Subject: Robot for loading presses and stacking small pallets

Hello,

We build press lines, and our customers still load blanks and stack finished parts by hand. We need a four-axis palletizing robot that we can place beside each press. We expect to take 800 a year.

It must carry 8 kg, gripper included, at a reach of 1.4 m from its swing axis. The tool face must stay level wherever the arm goes, also with the power off. At 1.1 m from the axis we need the tool face anywhere from 200 to 1,000 mm above the floor. The robot should swing through at least 290° at 190°/s or more, and set a part down at any heading, turning it at 400°/s or more. Presses need it to come back to the same point within ±0.1 mm. It must hold its load when the drives are cut.

Space is tight. With the arm aside, the robot and its plugged-in connector must fit an 800 mm square of concrete floor. Our fitters' lifting gear limits the complete machine to 240 kg. It works indoors behind a fence, in a dry hall, and needs IP40.

Some things are fixed. Grippers bolt to an ISO 9409-1-50-4-M6 face. Our control cabinet stands apart and has four 220 V servo channels (two of 6 A, one of 4 A, one of 1.6 A), 24 V brake outputs and 5 V for encoders. Its two cables end in one heavy-duty size 32 B hood with a 40-pin 16 A and a 40-pin 10 A insert. Air comes at 6 bar in an 8 mm hose. The gripper needs air and a 24 V signal within reach on the arm.

Please tell us what you propose.

Regards,
Press automation purchasing

# The design

**What full reach asks of the arm**

1. Two links of 600 mm stand on a shoulder 175 mm ahead of the swing axis and 435 mm above the floor. With the lower arm 70° forward and the forearm level, reach is 175 + 564 + 600 + 88 = 1,427 mm. At 1.1 m the tool face covers about 30 to 1,160 mm of height. The low shoulder lets the arm pick near the floor.

2. Gravity at full reach sizes the shoulder. Payload and wrist give (8 + 5) kg × 9.81 × 1.164 m = 148 N m. The rest of the arm brings this to about 304 N m, an estimate to be tested. The elbow sees 77 N m from payload and wrist, and about 99 N m in all.

**Keeping the tool level**

3. A driven tilt axis would need a fifth servo channel, and the cabinet has four. A vertical column with a slide would need over 800 mm of guarded guideway. Two parallelograms hold the tool level without power. A rear rod runs from an anchor on the turret to a rocker at the elbow, and an upper rod runs from the rocker to the wrist. Both measure 600 mm between eyes, like the links.

4. The rocker's pivots lie 175 mm behind and 75 above the elbow, and 120 ahead and 108 above. The rear rod keeps a lever of about 127 mm or more over the shoulder's range. The upper rod's lever falls to 34 mm with the forearm 30° up, so 0.05 mm of play there tilts the tool by 0.09°. That stays open: the buyer must say what tilt the gripper allows, or the front pivot must move to lengthen this lever.

**Drives: needed against given**

5. The elbow drive sits at the elbow. In the turret it would relieve the shoulder of 7.9 kg × 9.81 × 0.564 m = 44 N m, but would need another drive linkage. By the estimate the shoulder bears the load without a balancer, but with under a tenth to spare.

| Axis | Needed | Given |
|---|---|---|
| Waist | no gravity load; about 45 kg m² at full reach | 310 N m rated, 930 peak, 219°/s |
| Shoulder | about 304 N m | 330 rated, 980 peak, 222°/s |
| Elbow | about 99 N m | 167 rated, 412 peak, 273°/s |
| Flange | no gravity load | 34 rated, 74 peak, 450°/s |

At 930 N m the waist reaches full speed in about 0.2 s. Waist and shoulder use 1.5 kW motors, the elbow 750 W and the flange 200 W. The first three have cycloidal reducers, which carry their links on built-in bearings. The flange has a strain wave unit with a crossed roller bearing. Every motor has a brake and an absolute encoder.

**Cables through the turning waist**

6. A motor on the waist axis would push the cables outside, into a loop that sweeps 320°. I put the motor 109 mm to one side. Its 31-tooth pinion drives a 78-tooth hollow gear on a hollow reducer: 78/31 × 32.54 = 81.9, or just under 220°/s at 3,000 rpm. A fixed tube of 40 mm bore passes through the middle.

7. The trunk twists inside this tube. Motor cores run loose in a copper braid, signal cables of 3 mm at most run apart from them, and the air hose lies beside both. Stays below and above clamp the screens. A sleeved bundle climbs the arm to a box on the elbow, which carries the air union and gripper socket. The wrist has its own harness, so it can be changed alone.

**Castings and pivots**

8. The base is cast iron and the turret ductile iron, where mass sits low. Arms, wrist, rocker and rods are A356-T6. The lower arm's casting weighs roughly 9.5 kg. In iron, with the same walls, it would gain about 16 kg and ask some 35 N m more of a shoulder with 26 to spare. Both arms are hollow, with walls of 6 to 7 mm in the middle.

9. Each rod eye holds three 6902 bearings: 6.7 kN static rating against an estimated 5.4 kN at the stops. Wrist and rocker turn on paired tapered rollers, set free of play by shims and a locknut.

**Stops for a jogged axis**

10. The shoulder stop is a soft S355 pin 131 mm from the axis. It takes (980 + 304) / 0.131 = 9.8 kN. Its 22 mm neck then sees about 320 MPa, with the load in the middle of the contact. S355 this thick yields at about 345 MPa, which a load 3 mm further out reaches. Only its skin yields then: the neck as a whole bends at about 18 kN. In a crash it bends, and is replaced. Four polyurethane pads stop the elbow and forearm. The waist cannot sink, so it stops iron on iron.

**Holding it to the floor**

11. The robot's weight resists tipping with 209 kg × 9.81 × 0.302 m = 619 N m, less than the shoulder's 980 N m peak. A 20 mm floor plate with eight M12 anchors therefore carries the base. Whether the floor holds them has still to be checked, for which we need the strength and thickness of the buyer's concrete.

**Making, at 800 a year**

- Base, turret, arms, wrist, rocker and rods: sand cast, then milled. This volume suits patterns and cores, which also give the closed hollows. Most outer walls have 1.5° draft, and seats carry stock for milling. Both rods share one pattern.
- Pins, trunnions, stub shaft, cable tube, tool flange, caps, stop sleeve and the washers of pins and pinion: turned, with holes drilled or milled.
- Waist pinion: hobbed, case-hardened, bore ground.
- Floor plate, anchor, covers, gland post, rating plate, wrist stay, spreaders and shims: laser-cut. Base stay, deck stay, cable clamps, elbow box and lid are also bent.
- Buffer pads: cut from polyurethane strip. The steel bracket under one of them is sawn and milled.
- Battery board: etched and populated.
- Bought: motors, reducers, bearings, seals, connectors, glands, screws and dowels.

**Assembly and service**

1. Fit tube seal, wave washer and waist reducer to the turret. Lower it onto the base and bolt it from inside.
2. Fit cable tube and stays, then the waist motor, shoulder reducer and shoulder motor.
3. Bolt on the lower arm, then the forearm with its elbow drive, then the wrist.
4. Add anchor and rear rod, upper rod and rocker. The rocker's two pins close the linkage.
5. Fit box, harnesses and clamps while the base is open from below, then set it on the floor plate.
6. Fill with grease and set the zeros with 6 mm pins in the reamed holes.

The encoder battery lies behind a side hatch. The cables have enough slack to draw the connector plate 70 mm off. Sling the arm before releasing a brake.

**Check against the brief**

- 8 kg: not shown yet. On the estimated masses the shoulder's margin is only 26 N m; the parts must be weighed, and the arm lightened or balanced if the sum then fails. Torque and motor heating over a working cycle are to be tested.
- Reach 1.4 m: met, 1,427 mm, with the tool face about 560 mm above the floor.
- 200 to 1,000 mm high at 1.1 m: met.
- Level tool: met by geometry; play to be tested, worst with the forearm up.
- Swing 290° at 190°/s: met, 320° at 219°/s.
- Any heading, 400°/s: met, ±360° at 450°/s. The waist's ±160° plus half a turn needs 340°.
- ±0.1 mm: to be tested.
- Holding with drives cut: a brake on every axis; holding torque to be tested.
- 800 mm square: met. The plate is 664 × 675 mm over its ears, and the length over the plugged hood is 709 mm.
- 240 kg: met, 209 kg with floor plate.
- IP40: to be tested.
- Tool face: bolt circle, threads, recess, dowel hole and outer register met. The flange is 74 mm across, 11 too wide for a gripper that centres on the standard's 63 mm register, so its front 6 mm are turned down to that size, clear of the zero hole in the rim.
- Cabinet plug, servo channels, air and gripper signal: met, with a 32 B socket for both inserts, motors of 6, 6, 4 and 1.6 A, 24 V brakes, 5 V encoders, and an 8 mm union and 24 V socket at the elbow.
- 800 a year: the processes suit it; capacity to be tested.
- Weak spots: the stops are laid out for peak drive torque, not a full-speed crash. After such a crash the arm must be checked and zeroed again. Catching the loaded arm from full speed is missed: it could swing on into the fence and whoever stands behind it. Before release the stops must be made to do this. The waist alone brings 0.5 × 45 kg m² × (3.82 rad/s)² = about 330 J, besides its motor's rotor and torque. The stroke and force of a buffer for each axis, and what the castings then bear, have to be worked out. The twisting trunk needs a life test. The model still lacks stops that catch the loaded arm from full speed.

design.py (build123d, millimetres) builds the pieces and their assembly, and ends with product, the parts list, where each made piece names the folder of its shop programs. Its other words: bodies: what moves as one, the first standing still; joins: how the copies of a body hold; joints: a tree, each at 0 in the pose drawn; after: joints that move first; flexible: thin and springy; stops: copies that meet at the end of a range; loops: pins that close a linkage; couples: gears, screws, belts and cables; cables: drawn only; order: each copy with the way it comes from, and how far; show: about six seconds of the product at work; stands: false if it is held, hung or bolted down; mounted: what a wall, door or bench holds; along: threaded on before the wire is fixed; carries: the load of its use; yearly: how many are made in a year; spec: the ratings, loads, sizes and flows of such a product; drives: what moves each axis; tools: tool points with their payload; unit: two parts of one bought reducer or screw; harnesses: wires and cables with their ends, holds and runs, cut to length. Part 1 of 5:

FILE: design.py
"""Four-axis palletizing robot: 8 kg, 1.4 m reach, with two parallelograms that keep the flange level.

Base and turret are built about the waist axis, with heights from the floor. Each link of the arm is built about its own pivot:
X along it, Z across the arm toward the side of the rods. Sizes that end in _W are measured along that Z from the arm's middle plane.
"""
import cmath
import math
from functools import cache
from typing import NamedTuple

from build123d import *


class Holes(NamedTuple):
    """A pattern of holes in a face. kind: through, blind, ream, dowel (reamed blind), tap or tap through; head: (d,) countersunk, (d, depth) counterbored."""
    face: Plane
    at: list
    d: float
    depth: float
    kind: str = "through"
    head: tuple = ()
    fine: float = 0

    @property
    def pitch(self):
        return self.fine or COARSE[self.d]


class Seat(NamedTuple):
    """A stepped bore in a face: (diameter, depth, lead-in) for each step, from the mouth inward."""
    face: Plane
    steps: list


class Slot(NamedTuple):
    """A blind slot for a dowel. It points toward the pilot or dowel that centres the piece: its flanks clock, and its ends stay free."""
    face: Plane
    at: list
    wide: float
    depth: float
    toward: tuple


class Plug(NamedTuple):
    """An angled round plug: it stands out from its socket, and the cable leaves it a drop further on."""
    d: float
    out: float
    drop: float


class Servo(NamedTuple):
    """Catalogue sizes of a servo motor with brake and absolute encoder."""
    frame: float
    flange: float
    spigot: float
    spigot_high: float
    circle: float
    screw: int
    shaft: float
    shaft_long: float
    key: float
    end_screw: int
    stator_end: float
    brake_end: float
    long: float
    cap: float
    sockets: tuple  # power, then encoder: (plug, x, y, z)

    @property
    def collar(self):
        return self.spigot_high + 2


class Cycloid(NamedTuple):
    """Catalogue sizes of a two-stage cycloidal reducer; depths are from its output face."""
    outside: float
    pilot: float
    carrier: float
    bore: float
    long: float
    flange_from: float
    flange_to: float
    circle: float
    screws: int
    screw: int
    clock: float
    out_at: tuple
    out_screw: int
    out_dowel: tuple
    pins: int
    pin_r: float
    pin_d: float
    throw: float
    cranks: tuple
    crank_r: float
    journal: float
    gear: float
    hollow: bool = False

    @property
    def case_dowel(self):
        return polar(self.circle / 2, self.clock - 180 / self.screws)


class Taper(NamedTuple):
    """Catalogue sizes of a tapered roller bearing, and the DIN 472 groove of the circlip behind its outer ring."""
    bore: float
    outside: float
    wide: float
    cup: float
    race: tuple  # the outer ring's raceway: small and large end
    groove: float


def polar(r, angle, about=(0, 0)):
    return (about[0] + r * math.cos(math.radians(angle)), about[1] + r * math.sin(math.radians(angle)))


def ring(count, circle, start=0):
    return [polar(circle / 2, start + 360 * k / count) for k in range(count)]


def grid(wide, high):
    return [(i * wide / 2, j * high / 2) for i, j in ((1, 1), (-1, 1), (-1, -1), (1, -1))]


def pair(apart):
    return [(-apart / 2, 0), (apart / 2, 0)]


def mirrored(*points):
    return [(x, -y) for x, y in points]


def upper(z, x=0, y=0):
    return Plane((x, y, z), (1, 0, 0), (0, 0, 1))


def lower(z, x=0, y=0):
    return Plane((x, y, z), (1, 0, 0), (0, 0, -1))


def front(y, x=0, z=0):
    return Plane((x, y, z), (1, 0, 0), (0, -1, 0))


def back(y, x=0, z=0):
    return Plane((x, y, z), (1, 0, 0), (0, 1, 0))


def endwise(way, x, y=0, z=0):
    return Plane((x, y, z), (0, 1, 0), (way, 0, 0))


def dowelled(face, at=((0, 0),)):
    return Holes(face, at, DOWEL[0], DOWEL[1] / 2 + 0.5, "dowel")


def slotted(face, at, toward=(0, 0), pin=None):
    d, long = pin or DOWEL
    return Slot(face, at, d + SLOT_PLAY, long / 2 + 0.5, toward)


# ---------------------------------------------------------------- standards
COARSE = {3: 0.5, 4: 0.7, 5: 0.8, 6: 1, 8: 1.25, 10: 1.5, 12: 1.75, 14: 2}
CLEAR = {3: 3.4, 4: 4.5, 5: 5.5, 6: 6.6, 8: 9, 10: 11, 12: 13.5, 14: 15.5}  # ISO 273
CAP_HEAD = {3: (5.5, 2.5), 4: (7, 3), 5: (8.5, 4), 6: (10, 5), 8: (13, 6), 10: (16, 8), 14: (21, 12)}  # ISO 4762: head, key
SUNK = 2.24  # ISO 10642: head over thread
CENTRE = [(0, 0)]
LEAD = 0.5  # lead-in on seats and shaft ends
PLAY = 0.04  # comes off a pilot or spigot
DRAFT = 1.5
DRILL_POINT = 0.3  # of the diameter
REAMING, PAST_REAMER = 0.2, 0.6  # the drill is so much smaller than the reamer, and goes so much deeper
DOWEL, FOOT_DOWEL = (6, 12), (12, 24)  # m6 in H7: hardened ISO 8734 clock reducers, rod anchor and tool flange, ISO 2338 the foot
DOWEL_OVER = 0.01  # the hardened dowels are ground so much over their size, within m6
SLOT_PLAY, SLOT_TRAVEL = 0.02, 1  # a clocking dowel's room across and along its slot
EDGE = 0.3  # cut edges that a hand meets are broken so far, by the chamfer mill or in the tumbler
PLUG_D, PLUG_PITCH = 10, 1  # DIN 908 grease plugs
SEALING_RING, SEALING_T = {5: 7.5, 6: 10, 10: 14}, 1  # DIN 7603 A: outside by thread
PRESSED = {28: 27.99, 42: 41.98, 47: 46.98}  # bearing seats by the outer ring: a light press, against a lip or a circlip
CORD, GROOVE = 2, (2.7, 1.5)  # O-rings, and their grooves: wide, deep

# ---------------------------------------------------------------- axes
SHOULDER = (175, 435)
ARM = 600  # both arms and both rods
LEAN = 20  # the lower arm leans back
ARM_ANGLE, BETWEEN_ARMS = 90 + LEAN, 90 - LEAN
ELBOW = polar(ARM, ARM_ANGLE, SHOULDER)
WRIST = (ELBOW[0] + ARM, ELBOW[1])
FLANGE_AHEAD, FLANGE_DROP = 87.7, 79.58
REAR_PIVOT, FRONT_PIVOT = (-175, 75), (120, 108)  # of the rocker, from the elbow
ANCHOR = (SHOULDER[0] + REAR_PIVOT[0], SHOULDER[1] + REAR_PIVOT[1])
# Each axis has a reamed "zero" hole on both sides of its joint. With the arm ahead, the lower arm upright and the forearm level, a 6 mm setting pin
# passes from one into the other; at shoulder and flange, a fork with two pins. The shoulder's holes lie so many degrees ahead of the upright arm.
WAIST_ZERO_Z, SHOULDER_ZERO_AHEAD, SHOULDER_ZERO_W, ELBOW_ZERO_W, FLANGE_ZERO_Y = 250, 55, (20, 50), 38, -26

# ---------------------------------------------------------------- bought drives
POWER_PLUG, ENCODER_PLUG, SMALL_PLUG, SOCKET_LONG = Plug(30, 70, 56), Plug(25, 55, 53), Plug(16, 17, 24), 7
MAIN_MOTOR = Servo(frame=130, flange=14, spigot=110, spigot_high=5, circle=145, screw=8, shaft=22, shaft_long=57, key=6, end_screw=6,
                   stator_end=108, brake_end=145, long=180, cap=86, sockets=((POWER_PLUG, 73, 0, -76), (ENCODER_PLUG, 49, 0, -163)))
ELBOW_MOTOR = Servo(frame=80, flange=8, spigot=70, spigot_high=3, circle=90, screw=6, shaft=19, shaft_long=35, key=6, end_screw=5,
                    stator_end=92, brake_end=124, long=150, cap=64, sockets=((SMALL_PLUG, 42, 0, -72), (SMALL_PLUG, 34, 0, -137)))
WRIST_MOTOR = Servo(frame=60, flange=7, spigot=50, spigot_high=3, circle=70, screw=5, shaft=14, shaft_long=30, key=5, end_screw=5,
                    stator_end=58, brake_end=84, long=105, cap=50, sockets=((SMALL_PLUG, 31, 9, -30), (SMALL_PLUG, 27, -9, -94.5)))
NAME_PLATE, CAP_LAND, CAP_EAR, PEDESTAL = (30, 46, -54), 48, 7, (46, 42, 3)  # of the large motors: wide, long, and place or height
WAIST_CLOCK, CASE_CLOCK = 30, 360 / 32  # how the screw patterns are turned
WAIST_UNIT = Cycloid(outside=222, pilot=182, carrier=150, bore=66, long=77, flange_from=18, flange_to=63, circle=204, screws=8, screw=10, clock=22,
                     out_at=tuple(polar(60, a + b) for a in (30, 150, 270) for b in (-22, 0, 22)), out_screw=10, out_dowel=polar(47, 30),
                     pins=52, pin_r=82, pin_d=5, throw=1.2, cranks=(90, 210, 330), crank_r=61.25, journal=20, gear=46.25, hollow=True)
SHOULDER_UNIT = Cycloid(outside=190, pilot=160, carrier=135, bore=38, long=65, flange_from=23, flange_to=47, circle=175, screws=16, screw=8, clock=CASE_CLOCK - LEAN,
                        out_at=(*grid(56, 80), (0, 42), (0, -42)), out_screw=14, out_dowel=(16, 55),
                        pins=40, pin_r=70, pin_d=6, throw=1.3, cranks=(0, 180), crank_r=36, journal=16, gear=48)
ELBOW_UNIT = Cycloid(outside=145, pilot=123, carrier=102, bore=30, long=65, flange_from=20, flange_to=40, circle=134, screws=16, screw=6, clock=CASE_CLOCK - LEAN,
                     out_at=(*grid(40, 60), (0, 32), (0, -32)), out_screw=10, out_dowel=(11, 41),
                     pins=40, pin_r=53, pin_d=4, throw=1, cranks=(0, 180), crank_r=25, journal=11, gear=37.5)
NOSE, DISCS_FROM, DISC, DISC_GAP = 6, 27, 10.4, 0.5  # depths that the three sizes share
END_THREAD, END_RECESS, WAVE_THREAD = 16, 8, 11
ELBOW_SLEEVE, ELBOW_SEAL_LAND, SET_SCREW = 28, 17, (5, 5)
SET_SCREWS = [Rot(0, 0, angle) * endwise(1, ELBOW_MOTOR.shaft / 2 + SET_SCREW[1], 0, 28).location for angle in (120, 240)]
MOTOR_RING = {MAIN_MOTOR: 116, ELBOW_MOTOR: 74}  # O-rings in the castings' motor seats
OUT_THREAD, CRANK_GEAR, MAIN_BEARING, UNIT_SEAL = 24, 9, 11, 6
WAVE_D, WAVE_PILOT, WAVE_BODY, WAVE_OUT, WAVE_CUP, WAVE_HUB = 93, 70, 72, 58, 51, 22  # strain wave unit, size 20
WAVE_SPLINE, WAVE_FLANGE, WAVE_LONG, WAVE_RATIO = 10, 12, 33, 80
WAVE_AT, WAVE_OUT_AT = ring(8, 82, 22.5), ring(8, 44, 22.5)
# The pivots' bearings are sized for the elbow's peak torque against the forearm's stops: 5.4 kN on a rod's eye, 16 kN on one ring of wrist or rocker.
ROD_BEARING, ROD_ROWS = (15, 19.2, 28, 7), 3  # 6902: bore, inner ring, outside, width; C0 6.7 kN for the three of an eye
WRIST_BEARING, ROCKER_BEARING = Taper(20, 42, 15, 12, (33, 39), 44.5), Taper(25, 47, 15, 11.5, (37.5, 44), 49.5)  # 32004 X and 32005 X: C0 27 and 32 kN
CIRCLIP_T, CIRCLIP_GROOVE, SHIELD_T = 1.75, 1.85, 0.3
GEAR_BEARING, GEAR_BALL = (65, 71, 85, 10), 5.5
GEAR_SPRING, GEAR_SPRING_ROOM, GEAR_SPRING_BITE = (77, 84, 0.7, 4), 2, 0.2  # wave washer: bore, outside, thickness, waves; 4.2 high when free
TUBE_SEAL, SHOULDER_SEAL, ELBOW_SEAL, WRIST_SEAL = (55, 72, 8), (32, 52, 8), (30, 42, 7), (WAVE_HUB, WRIST_MOTOR.spigot, 7)  # DIN 3760

# ---------------------------------------------------------------- floor plate
PLATE, PLATE_T = 604, 20
EAR_OUT, EAR_WIDE, EAR_LONG, EAR_Y, ANCHOR_PITCH = 30, 56, 115, (-315, 235), 72
ANCHOR_AT = [(s * (PLATE / 2 + EAR_OUT - 20), y + k * ANCHOR_PITCH / 2) for s in (-1, 1) for y in EAR_Y for k in (-1, 1)]
FOOT_AT, FOOT_DOWEL_AT = grid(290, 290), [(172, -116), (172, 116)]
SPARE_AT = [(x + i, y + j) for x, y in grid(520, 520) for i, j in grid(36, 36) + CENTRE] + grid(384, 468) + grid(310, 456)
PLATE_HOLES = [Holes(upper(PLATE_T), FOOT_AT, 14, PLATE_T, "tap through"), Holes(upper(PLATE_T), ANCHOR_AT, CLEAR[12], PLATE_T),
               Holes(upper(PLATE_T), SPARE_AT, CLEAR[12], PLATE_T, head=(CLEAR[12] + 2 * EDGE,)),
               Holes(upper(PLATE_T), FOOT_DOWEL_AT, FOOT_DOWEL[0], FOOT_DOWEL[1] / 2, "dowel")]

# ---------------------------------------------------------------- base
FOOT_TOP, BASE_PARTING, BELL_TOP, WAIST_FACE, BASE_CEILING = 41, 36, 176, 180, 158
FOOT_CORNER, FOOT_HOLLOW, FOOT_HOLLOW_R = (192, 132), 150, 330
BELL = [(0, BASE_PARTING), (162, BASE_PARTING), (162, 38), (149, 44, 15), (115, 86, 130), (112, BELL_TOP, 4), (87, BELL_TOP, 3), (85, WAIST_FACE + 3), (0, WAIST_FACE + 3)]
BELL_ROOM = [(0, 0), (136, 0), (135, 42, 20), (104, 82, 130), (102, BASE_CEILING - 2, 10), (0, BASE_CEILING - 2)]
REAR_X, REAR_WIDE, REAR_TOP, REAR_ROOM, REAR_STOCK = -239, 182, 158, (160, 98), 5.5
REAR_MID = (BASE_PARTING + REAR_TOP) / 2
TOWER, TOWER_TOP = [(-199, -56, 8), (-178, -56, 10), (-117, -22, 8), (-117, 22, 8), (-178, 56, 10), (-199, 56, 8)], 236
TOWER_ROOM = [(-187, -44, 6), (-130, -14, 6), (-130, 14, 6), (-187, 44, 6)]
STOP, STOP_TOP = [(-135, -10, 3), (-135, 10, 3), (-174, 42, 2), (-181, 35, 2), (-156, 0, 5), (-181, -35, 2), (-174, -42, 2)], 256
REAR_FACE = Plane((REAR_X, 0, REAR_MID), (0, -1, 0), (-1, 0, 0))
HATCH_FACE = back(87, -172, REAR_MID)
HATCH, HATCH_T, HATCH_WINDOW, HATCH_AT = (116, 84), 2, (92, 64), grid(104, 72)
LABEL, LABEL_T, LABEL_Z = (88, 72), 0.8, 100
LABEL_FACE = Plane(front(-REAR_WIDE / 2 + (LABEL_Z - BASE_PARTING) * math.tan(math.radians(DRAFT)), -182, LABEL_Z).location * Rot(-DRAFT, 0, 0))
TUBE_D, TUBE_BORE, TUBE_FLANGE, TUBE_FLANGE_T, TUBE_TOP, TUBE_AT = TUBE_SEAL[0], 40, 78, 5, 326, ring(4, 68, 45)
TUBE_SEAL_Z, TUBE_LEAD = 322, (51, 5.5)  # DIN 3760 lead of 20 degrees for the seal's lip: end diameter, length
TUBE_BUSH = (44, 12, 52, 2)  # plastic bush in each mouth: seat and its depth, flange and its thickness
WAIST_FACE_RING, WAIST_DRAIN, DRAIN_MOUTH_Y = 73, back(110, 10, 167), 32  # old grease leaves below the reducer
STAY_WIDE, STAY_T, STAY_HEAD, STAY_AT = 28, 4, 18, [(0, -7), (0, 7)]  # each stay ends in a wider head for its clamps
BASE_STAY, BASE_CLAMPS_APART = (50, 76, 86, 106), 42  # from the axis to its screws and its leg; drop; end of its head
BASE_EARTH = lower(BASE_CEILING, -62, 52)  # a spot face that is masked from the paint
BASE_CUTS = {
    "foot seats": [Seat(upper(FOOT_TOP, *at), [(30, 2, 0)]) for at in FOOT_AT],
    "foot": Holes(upper(FOOT_TOP - 2), FOOT_AT, CLEAR[14], FOOT_TOP - 2 - PLATE_T),
    "dowels": Holes(upper(FOOT_TOP), FOOT_DOWEL_AT, FOOT_DOWEL[0], FOOT_TOP - PLATE_T, "ream"),
    "dowel slot": slotted(lower(PLATE_T), mirrored(FOOT_DOWEL_AT[1]), *mirrored(FOOT_DOWEL_AT[0]), FOOT_DOWEL),
    "carrier dowel": slotted(upper(WAIST_FACE).rotated((0, 0, WAIST_CLOCK)), mirrored(WAIST_UNIT.out_dowel)),
    "zero": Holes(endwise(-1, -160, 0, WAIST_ZERO_Z), CENTRE, DOWEL[0], 26, "ream"),
    "earth seat": Seat(BASE_EARTH.offset(2), [(20, 2, 0)]),
    "earth": Holes(BASE_EARTH, CENTRE, 5, 10, "tap"),
    "pilot": Seat(upper(WAIST_FACE + 3), [(WAIST_UNIT.carrier, 3, LEAD), (WAIST_FACE_RING + 2 * CORD, 3 + GROOVE[1], 0), (TUBE_D, WAIST_FACE + 5 - BASE_CEILING, LEAD)]),
    "drain mouth": Holes(upper(WAIST_FACE - GROOVE[1], WAIST_DRAIN.origin.X, DRAIN_MOUTH_Y), CENTRE, 5, 10, "blind"),
    "drain way": Holes(WAIST_DRAIN, CENTRE, 8.5, WAIST_DRAIN.origin.Y - DRAIN_MOUTH_Y, "blind"),
    "drain seat": Seat(WAIST_DRAIN.offset(3), [(16, 3, 0)]),
    "drain": Holes(WAIST_DRAIN, CENTRE, PLUG_D, 10, "tap", fine=PLUG_PITCH),
    "ceiling": Seat(lower(BASE_CEILING - 2), [(162, 2, 0), (TUBE_D + 2 * GROOVE[1], 2 + GROOVE[0], 0)]),
    "stay": Holes(lower(BASE_CEILING, -BASE_STAY[0]), STAY_AT, 5, 10, "tap"),
    "carrier": Holes(lower(BASE_CEILING).rotated((0, 0, WAIST_CLOCK)), WAIST_UNIT.out_at, CLEAR[10], WAIST_FACE - BASE_CEILING),
    "tube": Holes(lower(BASE_CEILING), TUBE_AT, 4, 9, "tap"),
    "plate": Holes(REAR_FACE, grid(162, 106), 5, 12, "tap"),
    "hatch": Holes(HATCH_FACE, HATCH_AT, 4, HATCH_FACE.origin.Y - REAR_ROOM[0] / 2, "tap through"),
    "label": Holes(LABEL_FACE, grid(76, 60), 3, 7, "tap"),
}
PANEL, PANEL_T = (174, 118), 6  # connector plate
SOCKET_FLANGE, SOCKET_BODY, SOCKET_HIGH, SOCKET_WINDOW, SOCKET_AT = (124, 90), (96, 84), 30, (82, 74), grid(110, 65)  # heavy-duty size 32 B
SOCKET_FLANGE_T, INSERT, INSERT_PITCH, INSERT_BACK = 5, (34, 66), 38, 4
HOOD_RIM, HOOD_HIGH, HOOD_GLAND = 30, 76, 26
AIR_IN_AT, EARTH_AT, BULKHEAD = (71, -24), (-65, 0), 14
EARTH_BAR, EARTH_BAR_AT, EARTH_WAYS, EARTH_PITCH = (8, 86, 9), [(0, -38), (0, 38)], 12, 5.5  # the plate is masked under it
PANEL_HOLES = [Holes(upper(PANEL_T), SOCKET_AT, 5, PANEL_T, "tap through"), Holes(upper(PANEL_T, *EARTH_AT), EARTH_BAR_AT, 4, PANEL_T, "tap through"),
               Holes(upper(PANEL_T), [AIR_IN_AT], BULKHEAD, PANEL_T, "tap through", fine=1), Holes(upper(PANEL_T), BASE_CUTS["plate"].at, CLEAR[5], PANEL_T)]
BOARD, BOARD_CORNER, BOARD_T, BOARD_AT, STANDOFF = (88, 60), 4.5, 1.6, grid(79, 51), (4.2, 10)
CELL_Y, CELL_PEGS = 20, (46.5, 12, 2.6)  # AA holder: its pegs apart both ways, and their holes

# ---------------------------------------------------------------- turret
TURRET_FACE = WAIST_FACE + WAIST_UNIT.flange_to
DECK, DRUM_R = 322, 128
DRUM = [(DRUM_R, 259, 4), (120, 261, 3), (118, DECK + 1, 14), (30, DECK + 4), (0, DECK + 4)]
GEAR_ROOM = [(0, TURRET_FACE - 5), (88, TURRET_FACE - 5), (88, 300, 5), (0, 300)]
MODULE, PINION_TEETH, CENTRE_TEETH, BACKLASH = 2, 31, 78, 0.1
MOTOR_BEARING = 117  # degrees from the front
WAIST_MOTOR_AT = polar(MODULE * (PINION_TEETH + CENTRE_TEETH) / 2, MOTOR_BEARING)
MOTOR_FACE, MOTOR_PAD, MOTOR_PAD_T, MOTOR_BOSS_R, MOTOR_BOSS_FROM = 348, 131, 16, 46, 260
CENTRE_GEAR_Z, PINION_Z, PINION_HUB, END_WASHER = (282, 298), (280, 300), 38, (32, 5)
UPPER_BEARING_Z = 301
GEAR_BEARING_Z = (WAIST_FACE + WAIST_UNIT.long - GEAR_BEARING[3], UPPER_BEARING_Z)
RING_R, RING_W, SHOULDER_MOTOR_W, SHOULDER_OUT_W = 107, (-16, 39), -27, 75
SHOULDER_CASE_W = SHOULDER_OUT_W - SHOULDER_UNIT.flange_to
RING_ROOM = [(0, -6), (72, -6, 6), (77, RING_W[1] + 1), (0, RING_W[1] + 1)]
GUSSET, GUSSET_W = [(34, 316), (100, 262), (122, 262), (243, 354), (175, 435), (78, 396)], (-14, 34)
GUSSET_POCKETS = [[(62, 343, 3), (112, 343, 3), (78, 372, 3)], [(134, 287, 4), (180, 322, 3), (134, 327, 4)]]
STOP_LUGS, STOP_LUG_R, STOP_LUG_WIDE = (133, 5.5), 134, 22
WAIST_LUG, WAIST_LUG_WIDE = [(115, TURRET_FACE + 1), (162, TURRET_FACE + 1, 3), (162, 260, 3), (115, 264)], 26
ANCHOR_W, ANCHOR_T, ANCHOR_FOOT, ANCHOR_FOOT_Z, ANCHOR_SCREW_Z = 120, 10, 58, (264, 324), 287
ANCHOR_WAIST, ANCHOR_R, ANCHOR_STOCK = (16, 415, 400), 24, 3
ANCHOR_PAD, ANCHOR_PAD_FROM = (ANCHOR_FOOT + 8, 56, 5), 96  # on the drum: wide, high, corner
ANCHOR_PILOT, ANCHOR_PILOT_DEEP = 20, 3
ANCHOR_DOWELS = [(22, 0), (-22, 25)]
DECK_PLUG, DECK_BOSS, DECK_COVER, DECK_LOBE = (-56, -52), 330, 66, 22  # the deck stay covers the tube's mouth, on a boss with a lobe for each screw
DECK_ARMS, DECK_RISER, DECK_TABLE, DECK_TILT = (180, 50, 295), (54, 40), 33, 25  # toward motor 1, motor 2 and the arm; riser: out, up
DECK_STAY_AT = [polar(42, angle) for angle in DECK_ARMS]
TRUNK, TRUNK_THREAD, TRUNK_GLAND = 18, (32, 1.5, 8), (36, 22, 10)  # split gland: across flats, high, length of its seal
SHOULDER_VENT = upper(SHOULDER[1] + RING_R - 2, SHOULDER[0], -2)
TURRET_CUTS = {
    "waist pilot": Seat(lower(TURRET_FACE), [(WAIST_UNIT.pilot, 15, 1)]),
    "gear seat": Seat(lower(UPPER_BEARING_Z - 1), [(GEAR_BEARING[2], 1 + GEAR_BEARING[3] + GEAR_SPRING_ROOM, LEAD),
                                                   (TUBE_SEAL[1], TUBE_SEAL_Z - UPPER_BEARING_Z + 1, LEAD)]),
    "waist case": Holes(lower(TURRET_FACE).rotated((0, 0, WAIST_CLOCK)), ring(WAIST_UNIT.screws, WAIST_UNIT.circle, WAIST_UNIT.clock), 10, 18, "tap"),
    "waist dowel": slotted(lower(TURRET_FACE).rotated((0, 0, WAIST_CLOCK)), [WAIST_UNIT.case_dowel]),
    "waist zero": dowelled(endwise(-1, -DRUM_R, 0, WAIST_ZERO_Z)),
    "waist spigot": Seat(upper(MOTOR_FACE, *WAIST_MOTOR_AT), [(MAIN_MOTOR.spigot, 6, LEAD), (74, 77, 0)]),
    "waist motor": Holes(upper(MOTOR_FACE, *WAIST_MOTOR_AT), ring(4, MAIN_MOTOR.circle, 45), 8, MOTOR_PAD_T, "tap through"),
    "tube mouth": Seat(upper(MOTOR_FACE), [(DECK_COVER + 4, MOTOR_FACE - DECK_BOSS, 0), (TUBE_D + 3, MOTOR_FACE - TUBE_SEAL_Z + 1, 0)]),
    "deck seats": [Seat(upper(DECK + 4, *DECK_PLUG), [(22, 4, 0)]), *(Seat(upper(DECK_BOSS + 4, *at), [(DECK_LOBE + 8, 4, 0)]) for at in DECK_STAY_AT)],
    "stay": Holes(upper(DECK_BOSS), DECK_STAY_AT, 5, 10, "tap"),
    "waist fill": Holes(upper(DECK, *DECK_PLUG), CENTRE, PLUG_D, 24, "tap through", fine=PLUG_PITCH),
    "vent seat": Seat(SHOULDER_VENT.offset(2), [(16, 2, 0)]),
    "shoulder vent": Holes(SHOULDER_VENT, CENTRE, PLUG_D, 36, "tap through", fine=PLUG_PITCH),
    "shoulder pilot": Seat(front(-RING_W[1], *SHOULDER), [(SHOULDER_UNIT.outside + 2, RING_W[1] - SHOULDER_CASE_W, 0), (SHOULDER_UNIT.pilot, 31, 1)]),
    "shoulder case": Holes(front(-SHOULDER_CASE_W, *SHOULDER), ring(SHOULDER_UNIT.screws, SHOULDER_UNIT.circle, CASE_CLOCK), 8, 19, "tap"),
    "anchor": Holes(front(-ANCHOR_W, ANCHOR[0], ANCHOR_SCREW_Z), grid(30, 26), 8, 13, "tap"),
    "anchor dowels": dowelled(front(-ANCHOR_W, ANCHOR[0], ANCHOR_SCREW_Z), ANCHOR_DOWELS),
    "shoulder dowel": slotted(front(-SHOULDER_CASE_W, *SHOULDER), [(0, SHOULDER_UNIT.circle / 2)]),
    "shoulder zero": dowelled(Plane(front(0, *SHOULDER).location * Rot(0, 0, 90 - SHOULDER_ZERO_AHEAD) * endwise(1, RING_R, 0, SHOULDER_ZERO_W[0]).location)),
    "shoulder spigot": Seat(back(-SHOULDER_MOTOR_W, *SHOULDER), [(MAIN_MOTOR.spigot, 6, LEAD), (SHOULDER_SEAL[1], 17, LEAD), (40, 22, 0)]),
    "shoulder motor": Holes(back(-SHOULDER_MOTOR_W, *SHOULDER), ring(4, MAIN_MOTOR.circle, 45), 8, 13, "tap"),
}

# ---------------------------------------------------------------- lower arm
SHOULDER_HUB_R, ELBOW_HUB_R = 106, 81
ARM_EDGE = [(0, 0, SHOULDER_HUB_R), (140, 511, 600), (432, -379, -330), (ARM, 0, ELBOW_HUB_R), (215, 1044, -1000), (150, 145, -100)]  # arcs: centre, radius
ARM_ROOM = [(110, -76, 8), (140, 511, 593), (432, -379, -337), (521, -45, 8), (ARM, 0, -82), (527, 57, 8), (215, 1044, -1007), (180, 28, 8), (131, 0, -28)]
ARM_W, ARM_PARTING, ARM_WALL, ARM_ROUND = (62, 122), 90, 6, 10
ELBOW_OUT_W, SHOULDER_FLOOR_W, ELBOW_FLOOR_W = 88, 94, 107
SHOULDER_SKIRT_W, ELBOW_SKIRT_W = RING_W[1] + 3, 60
SHOULDER_DISH, ELBOW_DISH = (82, 72), (66, 60)  # radius at the rim and on the floor
SHOULDER_CUP = [(0, 40), (98.5, 40), (97.5, 63, 5), (86, SHOULDER_OUT_W - 3, 5), (0, SHOULDER_OUT_W - 3)]
ELBOW_CUP = [(0, 58), (75, 58), (74.5, 77, 5), (66, ELBOW_OUT_W - 3, 5), (0, ELBOW_OUT_W - 3)]
CLAMP_AT, CLAMP_BOSS, CLAMP_W, CLAMP_PITCH = [(130, -18), (437, 4)], (68, 34), ARM_W[1] + 3, 40
ARM_CORE_HOLES, ARM_CORE_D = [(215, -20), (410, 3)], 44
# The shoulder's stop pin bears the drive's peak torque with the arm's weight (10 kN). In a crash its sleeve gives, then its neck bends, at 17 to 25 kN,
# which both castings bear
STOP_PIN_AT, STOP_PIN_SEAT, STOP_PIN_NECK, STOP_PIN_LONG = 131, (32, 46), 22, 46  # seat: across, deep; it stands so far out of the arm
STOP_PIN_LAND, STOP_STRETCH = 18, 0.5  # the sleeve is stretched over the land
STOP_SLEEVE, STOP_WASHER, KEEPER_AT = (STOP_PIN_LAND - STOP_STRETCH, 40, 22), (6.6, 22, 2), STOP_PIN_AT + 24  # one washer holds the sleeve on, the other the pin in
STOP_PAD = (72, 50, 2)  # cast round the pin's seat: long, wide, high
BUFFER_ANGLE, BUFFER_R, BUFFER_W, EAR_T = 140, 100, 15, 20  # the elbow buffer's face, about the elbow
PAD = (30, 28, 12)
EAR_FACE = Plane(Pos(ARM, 0, BUFFER_W) * Rot(0, 0, BUFFER_ANGLE) * Pos(BUFFER_R, PAD[2]) * Rot(90, 0, 0))
FOLD_ANGLE, FOLD_AT, FOLD_EAR_T = 240, (78, -58.5), 28  # the buffer that the forearm's underside meets when the arms fold
FOLD_FACE = Plane(Pos(ARM, 0, BUFFER_W) * Rot(0, 0, FOLD_ANGLE) * Pos(FOLD_AT[0], FOLD_AT[1] - PAD[2]) * Rot(-90, 0, 0))
ROOT_WALL, ROOT_RAMPS = 20, [(0, 150, 188), (ARM, 462, 436)]  # the inner wall under stop pin and ears: from each hub, thick to, run out at
ZERO_BOSS, ZERO_BOSS_R = 14, 92
SPREADER, SPREADER_T = {SHOULDER_UNIT: (40, 28), ELBOW_UNIT: (32, 22)}, 4  # under each row of three screws: from the axis, wide
STUB_PILOT, STUB_FLANGE, STUB_FLATS, STUB_FLANGE_T, STUB_AT = 20, 68, 40, 8, grid(48, 22)
ARM_SEATS = {SHOULDER_UNIT: lower(SHOULDER_OUT_W), ELBOW_UNIT: lower(ELBOW_OUT_W, ARM)}
RIM_RING, SCREW_RING = {SHOULDER_UNIT: 129, ELBOW_UNIT: 96}, {SHOULDER_UNIT: 17, ELBOW_UNIT: 12}  # O-rings round each seat and each of its screws
ARM_CUTS = {
    "screw rings": [Seat(Plane(face.location * Pos(*at)), [(SCREW_RING[unit] + 2 * CORD, GROOVE[1], 0)]) for unit, face in ARM_SEATS.items() for at in unit.out_at],
    "shoulder floor": Seat(upper(SHOULDER_FLOOR_W + 2), [(128, 2, 0)]),
    "elbow floor": Seat(upper(ELBOW_FLOOR_W + 2, ARM), [(106, 2, 0), (STUB_PILOT, 8, LEAD)]),
    "shoulder pilot": Seat(lower(SHOULDER_OUT_W - 3), [(SHOULDER_UNIT.carrier, 3, LEAD)]),
    "elbow pilot": Seat(lower(ELBOW_OUT_W - 3, ARM), [(ELBOW_UNIT.carrier, 3, LEAD)]),
    "core holes": [Seat(lower(ARM_W[0], *at), [(ARM_CORE_D, ARM_WALL + 1, 0)]) for at in ARM_CORE_HOLES],
    "shoulder": Holes(upper(SHOULDER_FLOOR_W), SHOULDER_UNIT.out_at, CLEAR[14], SHOULDER_FLOOR_W - SHOULDER_OUT_W),
    "elbow": Holes(upper(ELBOW_FLOOR_W, ARM), ELBOW_UNIT.out_at, CLEAR[10], ELBOW_FLOOR_W - ELBOW_OUT_W),
    "shoulder fill": Holes(upper(SHOULDER_FLOOR_W), CENTRE, PLUG_D, SHOULDER_FLOOR_W - SHOULDER_OUT_W, "tap through", fine=PLUG_PITCH),
    "elbow fill": Holes(upper(ELBOW_FLOOR_W, ARM + 41.5), CENTRE, PLUG_D, ELBOW_FLOOR_W - ELBOW_OUT_W, "tap through", fine=PLUG_PITCH),
    "stub": Holes(upper(ELBOW_FLOOR_W, ARM), STUB_AT, 6, 12, "tap"),
    "dowels": [slotted(face, mirrored(unit.out_dowel)) for unit, face in ARM_SEATS.items()],
    "stop pin": Seat(lower(ARM_W[0] - STOP_PAD[2], STOP_PIN_AT), [(STOP_PIN_SEAT[0] + 8, STOP_PAD[2], 0), (STOP_PIN_SEAT[0], STOP_PAD[2] + STOP_PIN_SEAT[1], LEAD)]),
    "keeper seat": Seat(lower(ARM_W[0] - STOP_PAD[2], KEEPER_AT), [(STOP_WASHER[1] + 2, STOP_PAD[2], 0)]),
    "keeper": Holes(lower(ARM_W[0], KEEPER_AT), CENTRE, 6, 12, "tap"),
    "zeros": [Holes(Plane(Rot(0, 0, -SHOULDER_ZERO_AHEAD) * endwise(1, SHOULDER_HUB_R, 0, SHOULDER_ZERO_W[1]).location), CENTRE, DOWEL[0], 9, "ream"),
              Holes(endwise(-1, ARM - ZERO_BOSS_R - ZERO_BOSS / 2, 0, ELBOW_ZERO_W), CENTRE, DOWEL[0], ZERO_BOSS, "ream")],
    "pads": [Holes(face, CENTRE, 4, 10, "tap") for face in (EAR_FACE, FOLD_FACE)],
    "clamps": Holes(upper(CLAMP_W), [(x, y + s * CLAMP_PITCH / 2) for x, y in CLAMP_AT for s in (-1, 1)], 5, 11, "tap"),
}

# ---------------------------------------------------------------- forearm
HUB_W, ELBOW_MOTOR_W = (-11, ELBOW_SKIRT_W - 3), -14
ELBOW_CASE_W = ELBOW_OUT_W - ELBOW_UNIT.flange_to
HUB_ROOM = [(0, 4), (58, 4, 4), (59.5, HUB_W[1] + 1), (0, HUB_W[1] + 1)]
SLOPE = 5  # of the forearm's top, and of all that stands on it
BEAM = [(10, -58, 79, -46, 38, 16), (585, -26, 28, -23, 23, 10)]  # x, bottom, top, far side, near side, bevel
BEAM_WALL, BEAM_ROOM = 6, (122, 552)
SCOOP = [(0, HUB_W[0]), (84, HUB_W[0], 10), (122, -57), (0, -57)]  # room for the motor
EYE_R, EYE_W, WRIST_CUPS_APART = 29, 26, 19
TAIL, TAIL_W = [(-30, 69), (-101, 68, 3), (-101, 50.5, 2), (-60, 30)], (-4, 30)
# The hanging forearm stops with its horn against a buffer on the back of the rocker's front bar
HANG, HANG_R, HANG_W, LUG_ANGLE = 77, 106, 105, 38  # degrees below level; the buffer's lever and plane; its face about the elbow
HORN = [(-31, 78, 5), (-45.5, 109, 6), (-79, 99, 10), (-79, 78, 8)]
CREST, CREST_W = [(4, 70), (4, 87, 3), (-56, 101), (-56, 84), (-42, 62)], (-2, 54)  # joins the horn to hub and plinth
ROCKER_LUG = [(86, -5, 3), (93, -29, 6), (119, -29, 6), (128, -5, 3)]  # along and across the buffer's face
STOP_FACE = (46, PAD[1] + 4, 8)  # what is milled off horn and lug
ON_HORN, ON_LUG = Rot(0, 0, LUG_ANGLE + HANG), Rot(0, 0, LUG_ANGLE)
HORN_FACE, LUG_FACE = Plane(ON_HORN * front(0, HANG_R, HANG_W).location), Plane(ON_LUG * back(-PAD[2], HANG_R, HANG_W).location)
ON_TOP = Rot(0, 0, -SLOPE)
PLINTH_X, PLINTH_TOP, PLINTH_W = (-12, 100), 100, (-7, 40)
BOX_X, POST_SEAT, POST_SEAT_AT = sum(PLINTH_X) / 2, (94, 20), (21, 2)
TIE_X, TIE_TOP, TIE_BOSS = (200, 300, 400, 500), 83, 14
BRACKET_AT, BRACKET_W, BRACKET_WIDE, BRACKET_LEGS, BRACKET_T = (367, -10), 33, 30, (70, 30), 10
BRACKET_SCREW_Y, BRACKET_ROOT, PAD_OUT = 21, 3, 55
BEAM_CORE_HOLES = [(185, ARM_CORE_D, -36), (345, 32, -30), (495, 22, -24)]  # x, diameter, seat
ELBOW_DRAIN = lower(HUB_W[0] + 2, 0, 52.5)
FOREARM_CUTS = {
    "pilot": Seat(upper(HUB_W[1]), [(ELBOW_UNIT.outside + 2, HUB_W[1] - ELBOW_CASE_W, 0), (ELBOW_UNIT.pilot, 36, 1)]),
    "case": Holes(upper(ELBOW_CASE_W), ring(ELBOW_UNIT.screws, ELBOW_UNIT.circle, CASE_CLOCK), 6, 17, "tap"),
    "dowel": slotted(upper(ELBOW_CASE_W), [(0, ELBOW_UNIT.circle / 2)]),
    "zero": dowelled(front(-ELBOW_HUB_R, 0, ELBOW_ZERO_W)),
    "spigot": Seat(lower(ELBOW_MOTOR_W), [(ELBOW_MOTOR.spigot, 4, LEAD), (ELBOW_SEAL[1], 14, LEAD), (34, 19, 0)]),
    "motor": Holes(lower(ELBOW_MOTOR_W), ring(4, ELBOW_MOTOR.circle, 45), 6, 12, "tap"),
    "drain seat": Seat(ELBOW_DRAIN.offset(2), [(16, 2, 0)]),
    "drain": Holes(ELBOW_DRAIN, CENTRE, PLUG_D, 17, "tap through", fine=PLUG_PITCH),
    "eye": Seat(upper(EYE_W, ARM), [(PRESSED[WRIST_BEARING.outside], 2 * EYE_W + 1, LEAD)]),
    "eye's back": Seat(lower(-EYE_W, ARM), [(PRESSED[WRIST_BEARING.outside], 1, LEAD)]),
    "core holes": [Seat(lower(w - 5, x), [(d + 8, 5, 0), (d, 13, 0)]) for x, d, w in BEAM_CORE_HOLES],
    "box": Holes(Plane(ON_TOP * back(PLINTH_TOP, BOX_X, 14).location), grid(84, 28), 5, 11, "tap"),
    "post": Holes(Plane(ON_TOP * upper(PLINTH_W[1], BOX_X, PLINTH_TOP - 7).location), pair(22), 4, 10, "tap"),
    "ties": Holes(Plane(ON_TOP * back(TIE_TOP).location), [(x, 0) for x in TIE_X], 4, 11, "tap through"),
    "bracket": Holes(upper(BRACKET_W, BRACKET_AT[0], BRACKET_AT[1] + BRACKET_SCREW_Y), pair(15), 5, 12, "tap through"),
}
EYE_GROOVES = [upper(w, ARM) for w in (WRIST_CUPS_APART / 2 - CIRCLIP_T, CIRCLIP_T - CIRCLIP_GROOVE - WRIST_CUPS_APART / 2)]  # by their lower flanks

# ---------------------------------------------------------------- wrist
FORK_W, EAR_W, EAR_R, FORK_END = EYE_W + 1, 62, 30, 38
WRIST_BLOCK, WRIST_BLOCK_W = [(0, -20), (133, -18, 5), (133, 11, 5), (45, 11, 20), (0, 24)], 50
CHEEK, CHEEK_W = [(0, -19), (131, -17, 4), (131, 112), (98, 118), (84, 46, 75), (0, 25)], (36, 57)
WRIST_FACE, WRIST_MOTOR_FACE, WRIST_BOSS = -33, 14, 95
TRUNNION_D, TRUNNION_CAP, TRUNNION_CAP_T, TRUNNION_AT = 25, 57, 4, ring(4, 45)
SHIM_T = 0.5  # under each trunnion's cap; picked in steps of 0.02 so that the two bearings run without play
WRIST_STAY_FACE, WRIST_STAY_PAD = lower(-53, FLANGE_AHEAD + WRIST_MOTOR.sockets[1][2], -4), (34, 16)
WRIST_STAY, WRIST_STAY_T, WRIST_STAY_TIE = (16, 177), 3, 169  # wide, high; thick; height of the tie's notches
TOOL_D, TOOL_RECESS, TOOL_CIRCLE, TOOL_PILOT = 74, (31.5, 6), 50, 1.5  # ISO 9409-1-50-4-M6
TOOL_REGISTER = (63, 6)  # h8: across, long; the zero hole lies behind it
TOOL_T = FLANGE_DROP + WRIST_FACE - WAVE_LONG
TOOL_HOLES = [Holes(upper(TOOL_T), WAVE_OUT_AT, CLEAR[5], TOOL_T, head=(9.5, 6)),
              Holes(upper(TOOL_T), ring(4, TOOL_CIRCLE, 45), 6, TOOL_T, "tap through"),
              Holes(upper(TOOL_T), ring(1, TOOL_CIRCLE), 6, TOOL_T, "ream")]
TOOL_DOWEL, TOOL_ZERO = slotted(lower(0), [(-23, 0)]), Holes(endwise(1, TOOL_D / 2, 0, 3), CENTRE, DOWEL[0], 4.5, "dowel")

# ---------------------------------------------------------------- rods, rocker and pivots
ROD_W, ROD_EYE, PIVOT_D = 93, 26, 46
ROD_WEB, ROD_RIB = (31, 18), (18, 25)  # wide, thick
PIVOT_AT, CAP_T, CAP_DOME, PIN_CAP_T = ring(4, 37, 45), 3, 15, 4
ROD_LIP, ROD_MOUTH, PIVOT_GAP, BOSS_LONG, PIN_D, PIN_THREAD = 2, 24, 2, 40, 20, (10, 15)
ROD_STACK, PIN_WASHER = ROD_ROWS * ROD_BEARING[3], (10.5, 19, 3)
ROCKER_BOSS_W = (ROD_W + ROD_EYE / 2 + PIVOT_GAP, ROD_W + ROD_EYE / 2 + PIVOT_GAP + BOSS_LONG)
WRIST_BOSS_W = (ROD_W - ROD_EYE / 2 - PIVOT_GAP - BOSS_LONG, ROD_W - ROD_EYE / 2 - PIVOT_GAP)
ROCKER_W, ROCKER_HUB, ROCKER_HUB_W, HUB_CAP_T, HUB_CAP_AT = 136, 68, (124, 167), 4, ring(4, 57, 45)
ROCKER_WEB, ROCKER_RIB = (26, 15), (10, 23)  # wide, thick
ROCKER_BARS = [(REAR_PIVOT, (-30, 113), FRONT_PIVOT), (REAR_PIVOT, (-92, 28), (0, 0)), ((0, 0), (66, 49), FRONT_PIVOT)]
CORNER_WEB_R, CORNER_WEB_T = 10, 12  # a web fills the inner corner at each pin
HUB_GROOVE, LOCKNUT = upper(140), (20, 32, 7.7)
BOSS_STOCK = 2  # faced off the cast eyes and bosses
ROCKER_STACK, HUB_LONG = SHIELD_T + 2 * ROCKER_BEARING.wide + CIRCLIP_T, ROCKER_HUB_W[1] - ROCKER_HUB_W[0]
ROCKER_CUTS = {
    "hub": Seat(upper(ROCKER_HUB_W[1]), [(PRESSED[ROCKER_BEARING.outside], HUB_LONG + 1, LEAD)]),
    "hub's back": Seat(lower(ROCKER_HUB_W[0]), [(PRESSED[ROCKER_BEARING.outside], 1, LEAD)]),
    "cap": Holes(upper(ROCKER_HUB_W[1]), HUB_CAP_AT, 4, 10, "tap"),
    "pad": Holes(LUG_FACE, CENTRE, 4, 10, "tap"),
    "bores": [Seat(upper(ROCKER_BOSS_W[1], *at), [(PIN_D, BOSS_LONG, LEAD)]) for at in (REAR_PIVOT, FRONT_PIVOT)],
    "pins": [Holes(upper(ROCKER_BOSS_W[1], *at), PIVOT_AT, 3, 8, "tap") for at in (REAR_PIVOT, FRONT_PIVOT)],
}
WRIST_CUTS = {
    "pilot": Seat(front(WRIST_FACE, FLANGE_AHEAD), [(WAVE_PILOT, WAVE_SPLINE + GROOVE[1], LEAD), (WRIST_MOTOR.spigot, WRIST_MOTOR_FACE - WRIST_FACE, LEAD)]),
    "unit": Holes(front(WRIST_FACE, FLANGE_AHEAD), WAVE_AT, 5, 10, "tap"),
    "motor": Holes(back(WRIST_MOTOR_FACE, FLANGE_AHEAD), ring(4, WRIST_MOTOR.circle, 45), 5, 11, "tap"),
    "zero": dowelled(endwise(1, FLANGE_AHEAD + WRIST_BOSS / 2, FLANGE_ZERO_Y)),
    "stay": Holes(WRIST_STAY_FACE, pair(20), 5, 10, "tap"),
    "ear bores": [Seat(face, [(TRUNNION_D, EAR_W - FORK_W, LEAD)]) for face in (upper(EAR_W), lower(-EAR_W))],
    "trunnions": [Holes(face, TRUNNION_AT, 4, 10, "tap") for face in (upper(EAR_W), lower(-EAR_W))],
    "pin bore": Seat(lower(CHEEK_W[0], *FRONT_PIVOT), [(PIVOT_D + 6, WRIST_BOSS_W[0] - CHEEK_W[0], 0), (PIN_D, WRIST_BOSS_W[1] - CHEEK_W[0], LEAD)]),
    "pin": Holes(lower(WRIST_BOSS_W[0], *FRONT_PIVOT), PIVOT_AT, 3, 8, "tap"),
}

# ---------------------------------------------------------------- elbow box and cable holders
BOX, SHEET = (160, 158, 90), 1.5
LID_LIP, LID_PLAY, LID_SCREW_Y, LID_SCREW_DEEP = 16, 0.4, (25, 133), 11
CLINCH_HOLE = 4.2  # self-clinching nuts M3
GLAND_Y, POST_WIDE, POST_T, POST_Y, POST_SCREW_Y = 115, 40, 6, (-14, 146), 89
POST_BACKING, POST_Z = 56, BOX[2] - SHEET - 0.5 - POST_T  # inside the box the post is wider than the lid's slot, and shuts it from behind
BUNDLE = 18  # the sleeved harness as its clamps squeeze it
BRANCH, CLAMP_WIDE = 12, 12  # the screened bundles in the base and on the deck, as squeezed
SADDLE, SCREEN_SADDLE = (BUNDLE, 52, CLAMP_PITCH, 5), (BRANCH, 40, 30, 4)  # clamps: bore, long, screws apart, screw
GROMMET, LAMP_D, LAMP_AT, SIGNAL_D = (30, 36), 16, (-52, 32), 16  # hole, rim; the grommets are slit, and their holes pass the plugs
GROMMET_WAYS = {"power": (-5, 7), "encoder": (5, 5.5)}  # each cable has a tight bore of its own: place, diameter
FRONT_GROMMET, BACK_GROMMET, AIR_OUT_AT, SIGNAL_AT = (26, 38), (0, 90), (122, 24), (78, 24)
EARTH_STUD, EARTH_STUD_AT = (5, 12), (-50, 130)  # the wall is masked round it
EARTH_WASHER, EARTH_LUG_T = (5.3, 10, 1), 0.8  # the serrated washers lie under the ring lugs
TIE_MOUNT = (22, 15, 9)


# ================================================================ sketches and features that many pieces use
ON_FLOOR = (Align.CENTER, Align.CENTER, Align.MIN)
HANGING = (Align.CENTER, Align.CENTER, Align.MAX)

def outline(corners):
    """A face through corners (x, y); a third number rounds that corner."""
    points = [c[:2] for c in corners]
    turning = sum(a[0] * b[1] - a[1] * b[0] for a, b in zip(points, points[1:] + points[:1]))
    with BuildSketch() as sketch:
        Polygon(*(points if turning > 0 else points[::-1]), align=None)
        for x, y, radius in (c for c in corners if len(c) > 2):
            fillet(sketch.vertices().sort_by_distance((x, y, 0))[0], radius)
    return sketch.sketch


def flowing(arcs):
    """A face bounded by arcs (x, y, radius; hollow ones negative) and the tangents between them, anticlockwise."""
    arcs = [(complex(x, y), r) for x, y, r in arcs]
    normals = [(b - a) / abs(b - a) * cmath.exp(-1j * math.acos((r - s) / abs(b - a))) for (a, r), (b, s) in zip(arcs, arcs[1:] + arcs[:1])]
    with BuildSketch() as sketch:
        with BuildLine():
            for k, (centre, r) in enumerate(arcs):
                enter, leave, (onward, s) = normals[k - 1], normals[k], arcs[(k + 1) % len(arcs)]
                sweep = cmath.phase(leave / enter) % math.copysign(math.tau, r)
                points = [centre + r * enter, centre + r * enter * cmath.exp(0.5j * sweep), centre + r * leave, onward + s * leave]
                points = [(p.real, p.imag) for p in points]
                ThreePointArc(*points[:3])
                Line(*points[2:])
        make_face()
    return sketch.sketch


def oblong(wide, high, radius, at=(0, 0)):
    return outline([(at[0] + x, at[1] + y, radius) for x, y in grid(wide, high)])


def disc(d, at=(0, 0)):
    with BuildSketch() as sketch:
        with Locations(at):
            Circle(d / 2)
    return sketch.sketch


def octagon(wide, bevel):
    with BuildSketch() as sketch:
        Rectangle(wide, wide)
        chamfer(sketch.vertices(), bevel)
    return sketch.sketch


def drafted(sketch, start, end, edge=0, draft=DRAFT):
    """The sketch drawn from one height to another with casting draft, its far edge rounded."""
    with BuildPart() as part:
        extrude(sketch, abs(end - start), taper=draft)
        if edge:
            fillet(part.faces().sort_by(Axis.Z)[-1].edges(), edge)
    return Pos(0, 0, start) * (part.part if end > start else part.part.mirror(Plane.XY))


def parted(sketch, low, parting, high, edges=(0, 0)):
    """A cast body that is widest at its parting."""
    with BuildPart() as part:
        add(drafted(sketch, parting, low, edges[0]))
        add(drafted(sketch, parting, high, edges[1]))
    return part.part


def turned(profile):
    """A body of revolution about Z through corners (r, z)."""
    with BuildPart() as part:
        revolve(Plane.XZ * outline(profile), Axis.Z)
    return part.part


def stepped(start, outside, inside=(), edge=LEAD):
    """The (r, z) profile of a turned piece from its steps (diameter, z where it ends), with its outer corners chamfered."""
    def chain(steps):
        return [p for (d, z), before in zip(steps, [start] + [s[1] for s in steps]) for p in (complex(d / 2, before), complex(d / 2, z))]
    corners, profile = chain(outside) + chain(inside or [(0, outside[-1][1])])[::-1], []
    for a, b, c in zip(corners[-1:] + corners, corners, corners[1:] + corners[:1]):
        size = min(edge, 0.4 * abs(b - a), 0.4 * abs(c - b))
        convex = size and b.real and ((c - b) / (b - a)).imag > 0
        profile += [b + size * (p - b) / abs(p - b) for p in (a, c)] if convex else [b]
    return [(round(p.real, 4), round(p.imag, 4)) for p in profile]


def sleeve(bore, outside, long, edge=0.3):
    return stepped(0, [(outside, long)], [(bore, long)], edge)


def circlip_groove(bearing):
    return turned(stepped(0, [(bearing.groove, CIRCLIP_GROOVE)], edge=0))


def face_groove(mean):
    return Pos(0, 0, -GROOVE[1]) * turned(sleeve(mean - GROOVE[0], mean + GROOVE[0], GROOVE[1], 0))


def hole_profile(holes):
    r, deep = holes.d / 2, holes.depth
    if len(holes.head) == 2:
        mouth = [(holes.head[0] / 2, 0), (holes.head[0] / 2, -holes.head[1]), (r, -holes.head[1])]
    else:
        mouth = [(holes.head[0] / 2, 0), (r, r - holes.head[0] / 2)] if holes.head else [(r, 0)]
    if holes.kind in ("tap", "dowel"):
        core, floor = (r - holes.pitch / 2, deep + 2 * holes.pitch) if holes.kind == "tap" else (r - REAMING / 2, deep + PAST_REAMER)
        return [(0, 0), *mouth, (r, -deep), (core, -deep), (core, -floor), (0, -floor - 2 * core * DRILL_POINT)]
    return [(0, 0), *mouth, (r, -deep), (0, -deep - holes.d * DRILL_POINT * (holes.kind == "blind"))]


def seat_profile(seat):
    profile, top = [(0, 0)], 0
    for d, deep, lead in seat.steps:
        profile += [(d / 2 + lead, -top)] * bool(lead) + [(d / 2, -top - lead), (d / 2, -deep)]
        top = deep
    return profile + [(0, -top)]


def slot_outline(slot):
    (x, y), = slot.at
    with BuildSketch() as sketch:
        with Locations((x, y)):
            SlotCenterToCenter(SLOT_TRAVEL, slot.wide, rotation=math.degrees(math.atan2(y - slot.toward[1], x - slot.toward[0])))
    return sketch.sketch


def spots(holes, lift=0):
    """The place of each hole's mouth, or of a screw head that stands so far above it."""
    return [holes.face.location * Pos(x, y, lift) for x, y in holes.at]


def listed(features):
    return [f for item in features for f in (item if isinstance(item, list) else [item])]


def machine(*features):
    """Cuts seats, slots and patterns of holes into the part that is being built."""
    cutters = []
    for feature in listed(features):
        if isinstance(feature, Seat):
            cutters.append(feature.face * turned(seat_profile(feature)))
        elif isinstance(feature, Slot):
            cutters.append(extrude(feature.face * slot_outline(feature), -feature.depth, mode=Mode.PRIVATE))
        else:
            hole = turned(hole_profile(feature))
            cutters += [spot * hole for spot in spots(feature)]
    add(cutters, mode=Mode.SUBTRACT)


def blend(part, body, radius):
    """Adds a body to the part that is being built, and rounds the seam between them."""
    add(body)
    fillet(part.edges(Select.NEW), radius)


# ================================================================ castings; "stock" is the metal that is left on faces to be milled
def foot_outline():
    a, b = FOOT_CORNER
    quarter = [(complex(FOOT_HOLLOW, 0), FOOT_HOLLOW_R), (complex(a, b), 12), (complex(b, a), 12)]
    return outline([((p * 1j ** k).real, (p * 1j ** k).imag, r) for k in range(4) for p, r in quarter])


@cache
def base_casting(stock=0):
    """Bell on a four-lobed foot, with the connector box and the waist stop behind it."""
    box = drafted(oblong(REAR_STOCK - REAR_X, REAR_WIDE, 7.5, ((REAR_X - REAR_STOCK) / 2, 0)), BASE_PARTING, REAR_TOP, 3)
    with BuildPart() as tower:
        add(box)
        blend(tower, drafted(outline(TOWER), REAR_TOP - 2, TOWER_TOP, 3), 3)
    with BuildPart() as base:
        add(turned(BELL))
        blend(base, box, 8)
        add(tower.part)
        add(parted(foot_outline(), PLATE_T - stock, BASE_PARTING, FOOT_TOP, (0, 3)))
        blend(base, drafted(outline(STOP), TOWER_TOP - 1, STOP_TOP + stock), 2)
    return base.part


@cache
def base_room():
    """The hollow of bell, box and tower"""
    with BuildPart() as room:
        add(turned(BELL_ROOM))
        extrude(REAR_FACE.offset(30) * oblong(*REAR_ROOM, 12), REAR_X)
        add(drafted(outline(TOWER_ROOM), REAR_MID, TOWER_TOP - 14, 2))
    return room.part


def make_base():
    with BuildPart() as base:
        add(base_casting())
        add(base_room(), mode=Mode.SUBTRACT)
        split(bisect_by=REAR_FACE, keep=Keep.BOTTOM)
        extrude(HATCH_FACE * oblong(HATCH[0] + 2, HATCH[1] + 2, 7), 5, mode=Mode.SUBTRACT)
        extrude(HATCH_FACE * oblong(*HATCH_WINDOW, 7), -14, mode=Mode.SUBTRACT)
        machine(*BASE_CUTS.values())
    return base.part


def deck_boss_outline():
    with BuildSketch() as sketch:
        with Locations(*DECK_STAY_AT):
            Circle(DECK_LOBE / 2)
        Circle(DECK_COVER / 2)
        fillet([corner for corner in sketch.vertices() if abs(corner.Y) > 1 and abs(Vector(corner).length - DECK_COVER / 2) < 0.01], 6)
    return sketch.sketch


@cache
def turret_casting(stock=0):
    """Drum over the waist gears, with the waist motor's pad and the ring that carries the shoulder."""
    on_shoulder, (x, y) = front(0, *SHOULDER), WAIST_MOTOR_AT
    with BuildPart() as turret:
        add(Rot(0, 0, MOTOR_BEARING) * turned([(0, TURRET_FACE - stock), (DRUM_R, TURRET_FACE - stock), *DRUM]))
        # pad for the rod anchor
        blend(turret, Plane.XZ * drafted(oblong(*ANCHOR_PAD, (ANCHOR[0], ANCHOR_SCREW_Z + 4)), ANCHOR_PAD_FROM, ANCHOR_W + ANCHOR_STOCK), 2)
        # boss for the deck stay
        blend(turret, drafted(deck_boss_outline(), DECK, DECK_BOSS + stock), 2)
        # motor boss and pad
        boss = [(x - MOTOR_BOSS_R - 3, 40), (x + MOTOR_BOSS_R + 3, 40), (x + MOTOR_BOSS_R, y + MOTOR_BOSS_R + 1, 45), (x - MOTOR_BOSS_R, y + MOTOR_BOSS_R + 1, 45)]
        extrude(upper(MOTOR_BOSS_FROM) * outline(boss), DECK - 16 - MOTOR_BOSS_FROM)
        extrude(upper(DECK - 20) * disc(2 * MOTOR_BOSS_R, WAIST_MOTOR_AT), MOTOR_FACE - DECK + 10)
        extrude(upper(MOTOR_FACE - MOTOR_PAD_T, x, y) * octagon(MOTOR_PAD, 14), MOTOR_PAD_T + stock)
        fillet(turret.edges(Select.NEW).sort_by(SortBy.LENGTH)[-1], 4)
        # gusset, ring and the shoulder motor's pad
        add(Plane.XZ * parted(outline(GUSSET), GUSSET_W[0], 0, GUSSET_W[1], (3, 3)))
        for pocket in GUSSET_POCKETS:
            add(Plane.XZ * drafted(outline(pocket), GUSSET_W[1] + 1, 14, 2), mode=Mode.SUBTRACT)
        blend(turret, on_shoulder * parted(disc(2 * RING_R), RING_W[0], 0, RING_W[1], (8, 2)), 2.5)
        blend(turret, on_shoulder * drafted(octagon(MOTOR_PAD + 2, 10), RING_W[0] + 1, SHOULDER_MOTOR_W - stock), 4)
        # hard stops of shoulder and waist
        for angle in STOP_LUGS:
            lug = oblong(40, STOP_LUG_WIDE, 4, (STOP_LUG_R - 20, 0))
            blend(turret, on_shoulder * (Rot(0, 0, angle) * parted(lug, -6, 0, GUSSET_W[1], (2, 2))), 2)
        add(Plane.XZ * parted(outline(WAIST_LUG), -WAIST_LUG_WIDE / 2, 0, WAIST_LUG_WIDE / 2))
        add(on_shoulder * turned(RING_ROOM), mode=Mode.SUBTRACT)
    return turret.part


def make_turret():
    with BuildPart() as turret:
        add(turret_casting())
        add(turned(GEAR_ROOM), mode=Mode.SUBTRACT)
        extrude(TURRET_CUTS["anchor"].face * oblong(ANCHOR_FOOT + 20, 63, 1, (0, 7)), ANCHOR_STOCK + 1, mode=Mode.SUBTRACT)
        machine(*TURRET_CUTS.values())
        add([TURRET_CUTS[seat].face * face_groove(MOTOR_RING[MAIN_MOTOR] + CORD) for seat in ("waist spigot", "shoulder spigot")], mode=Mode.SUBTRACT)
    return turret.part
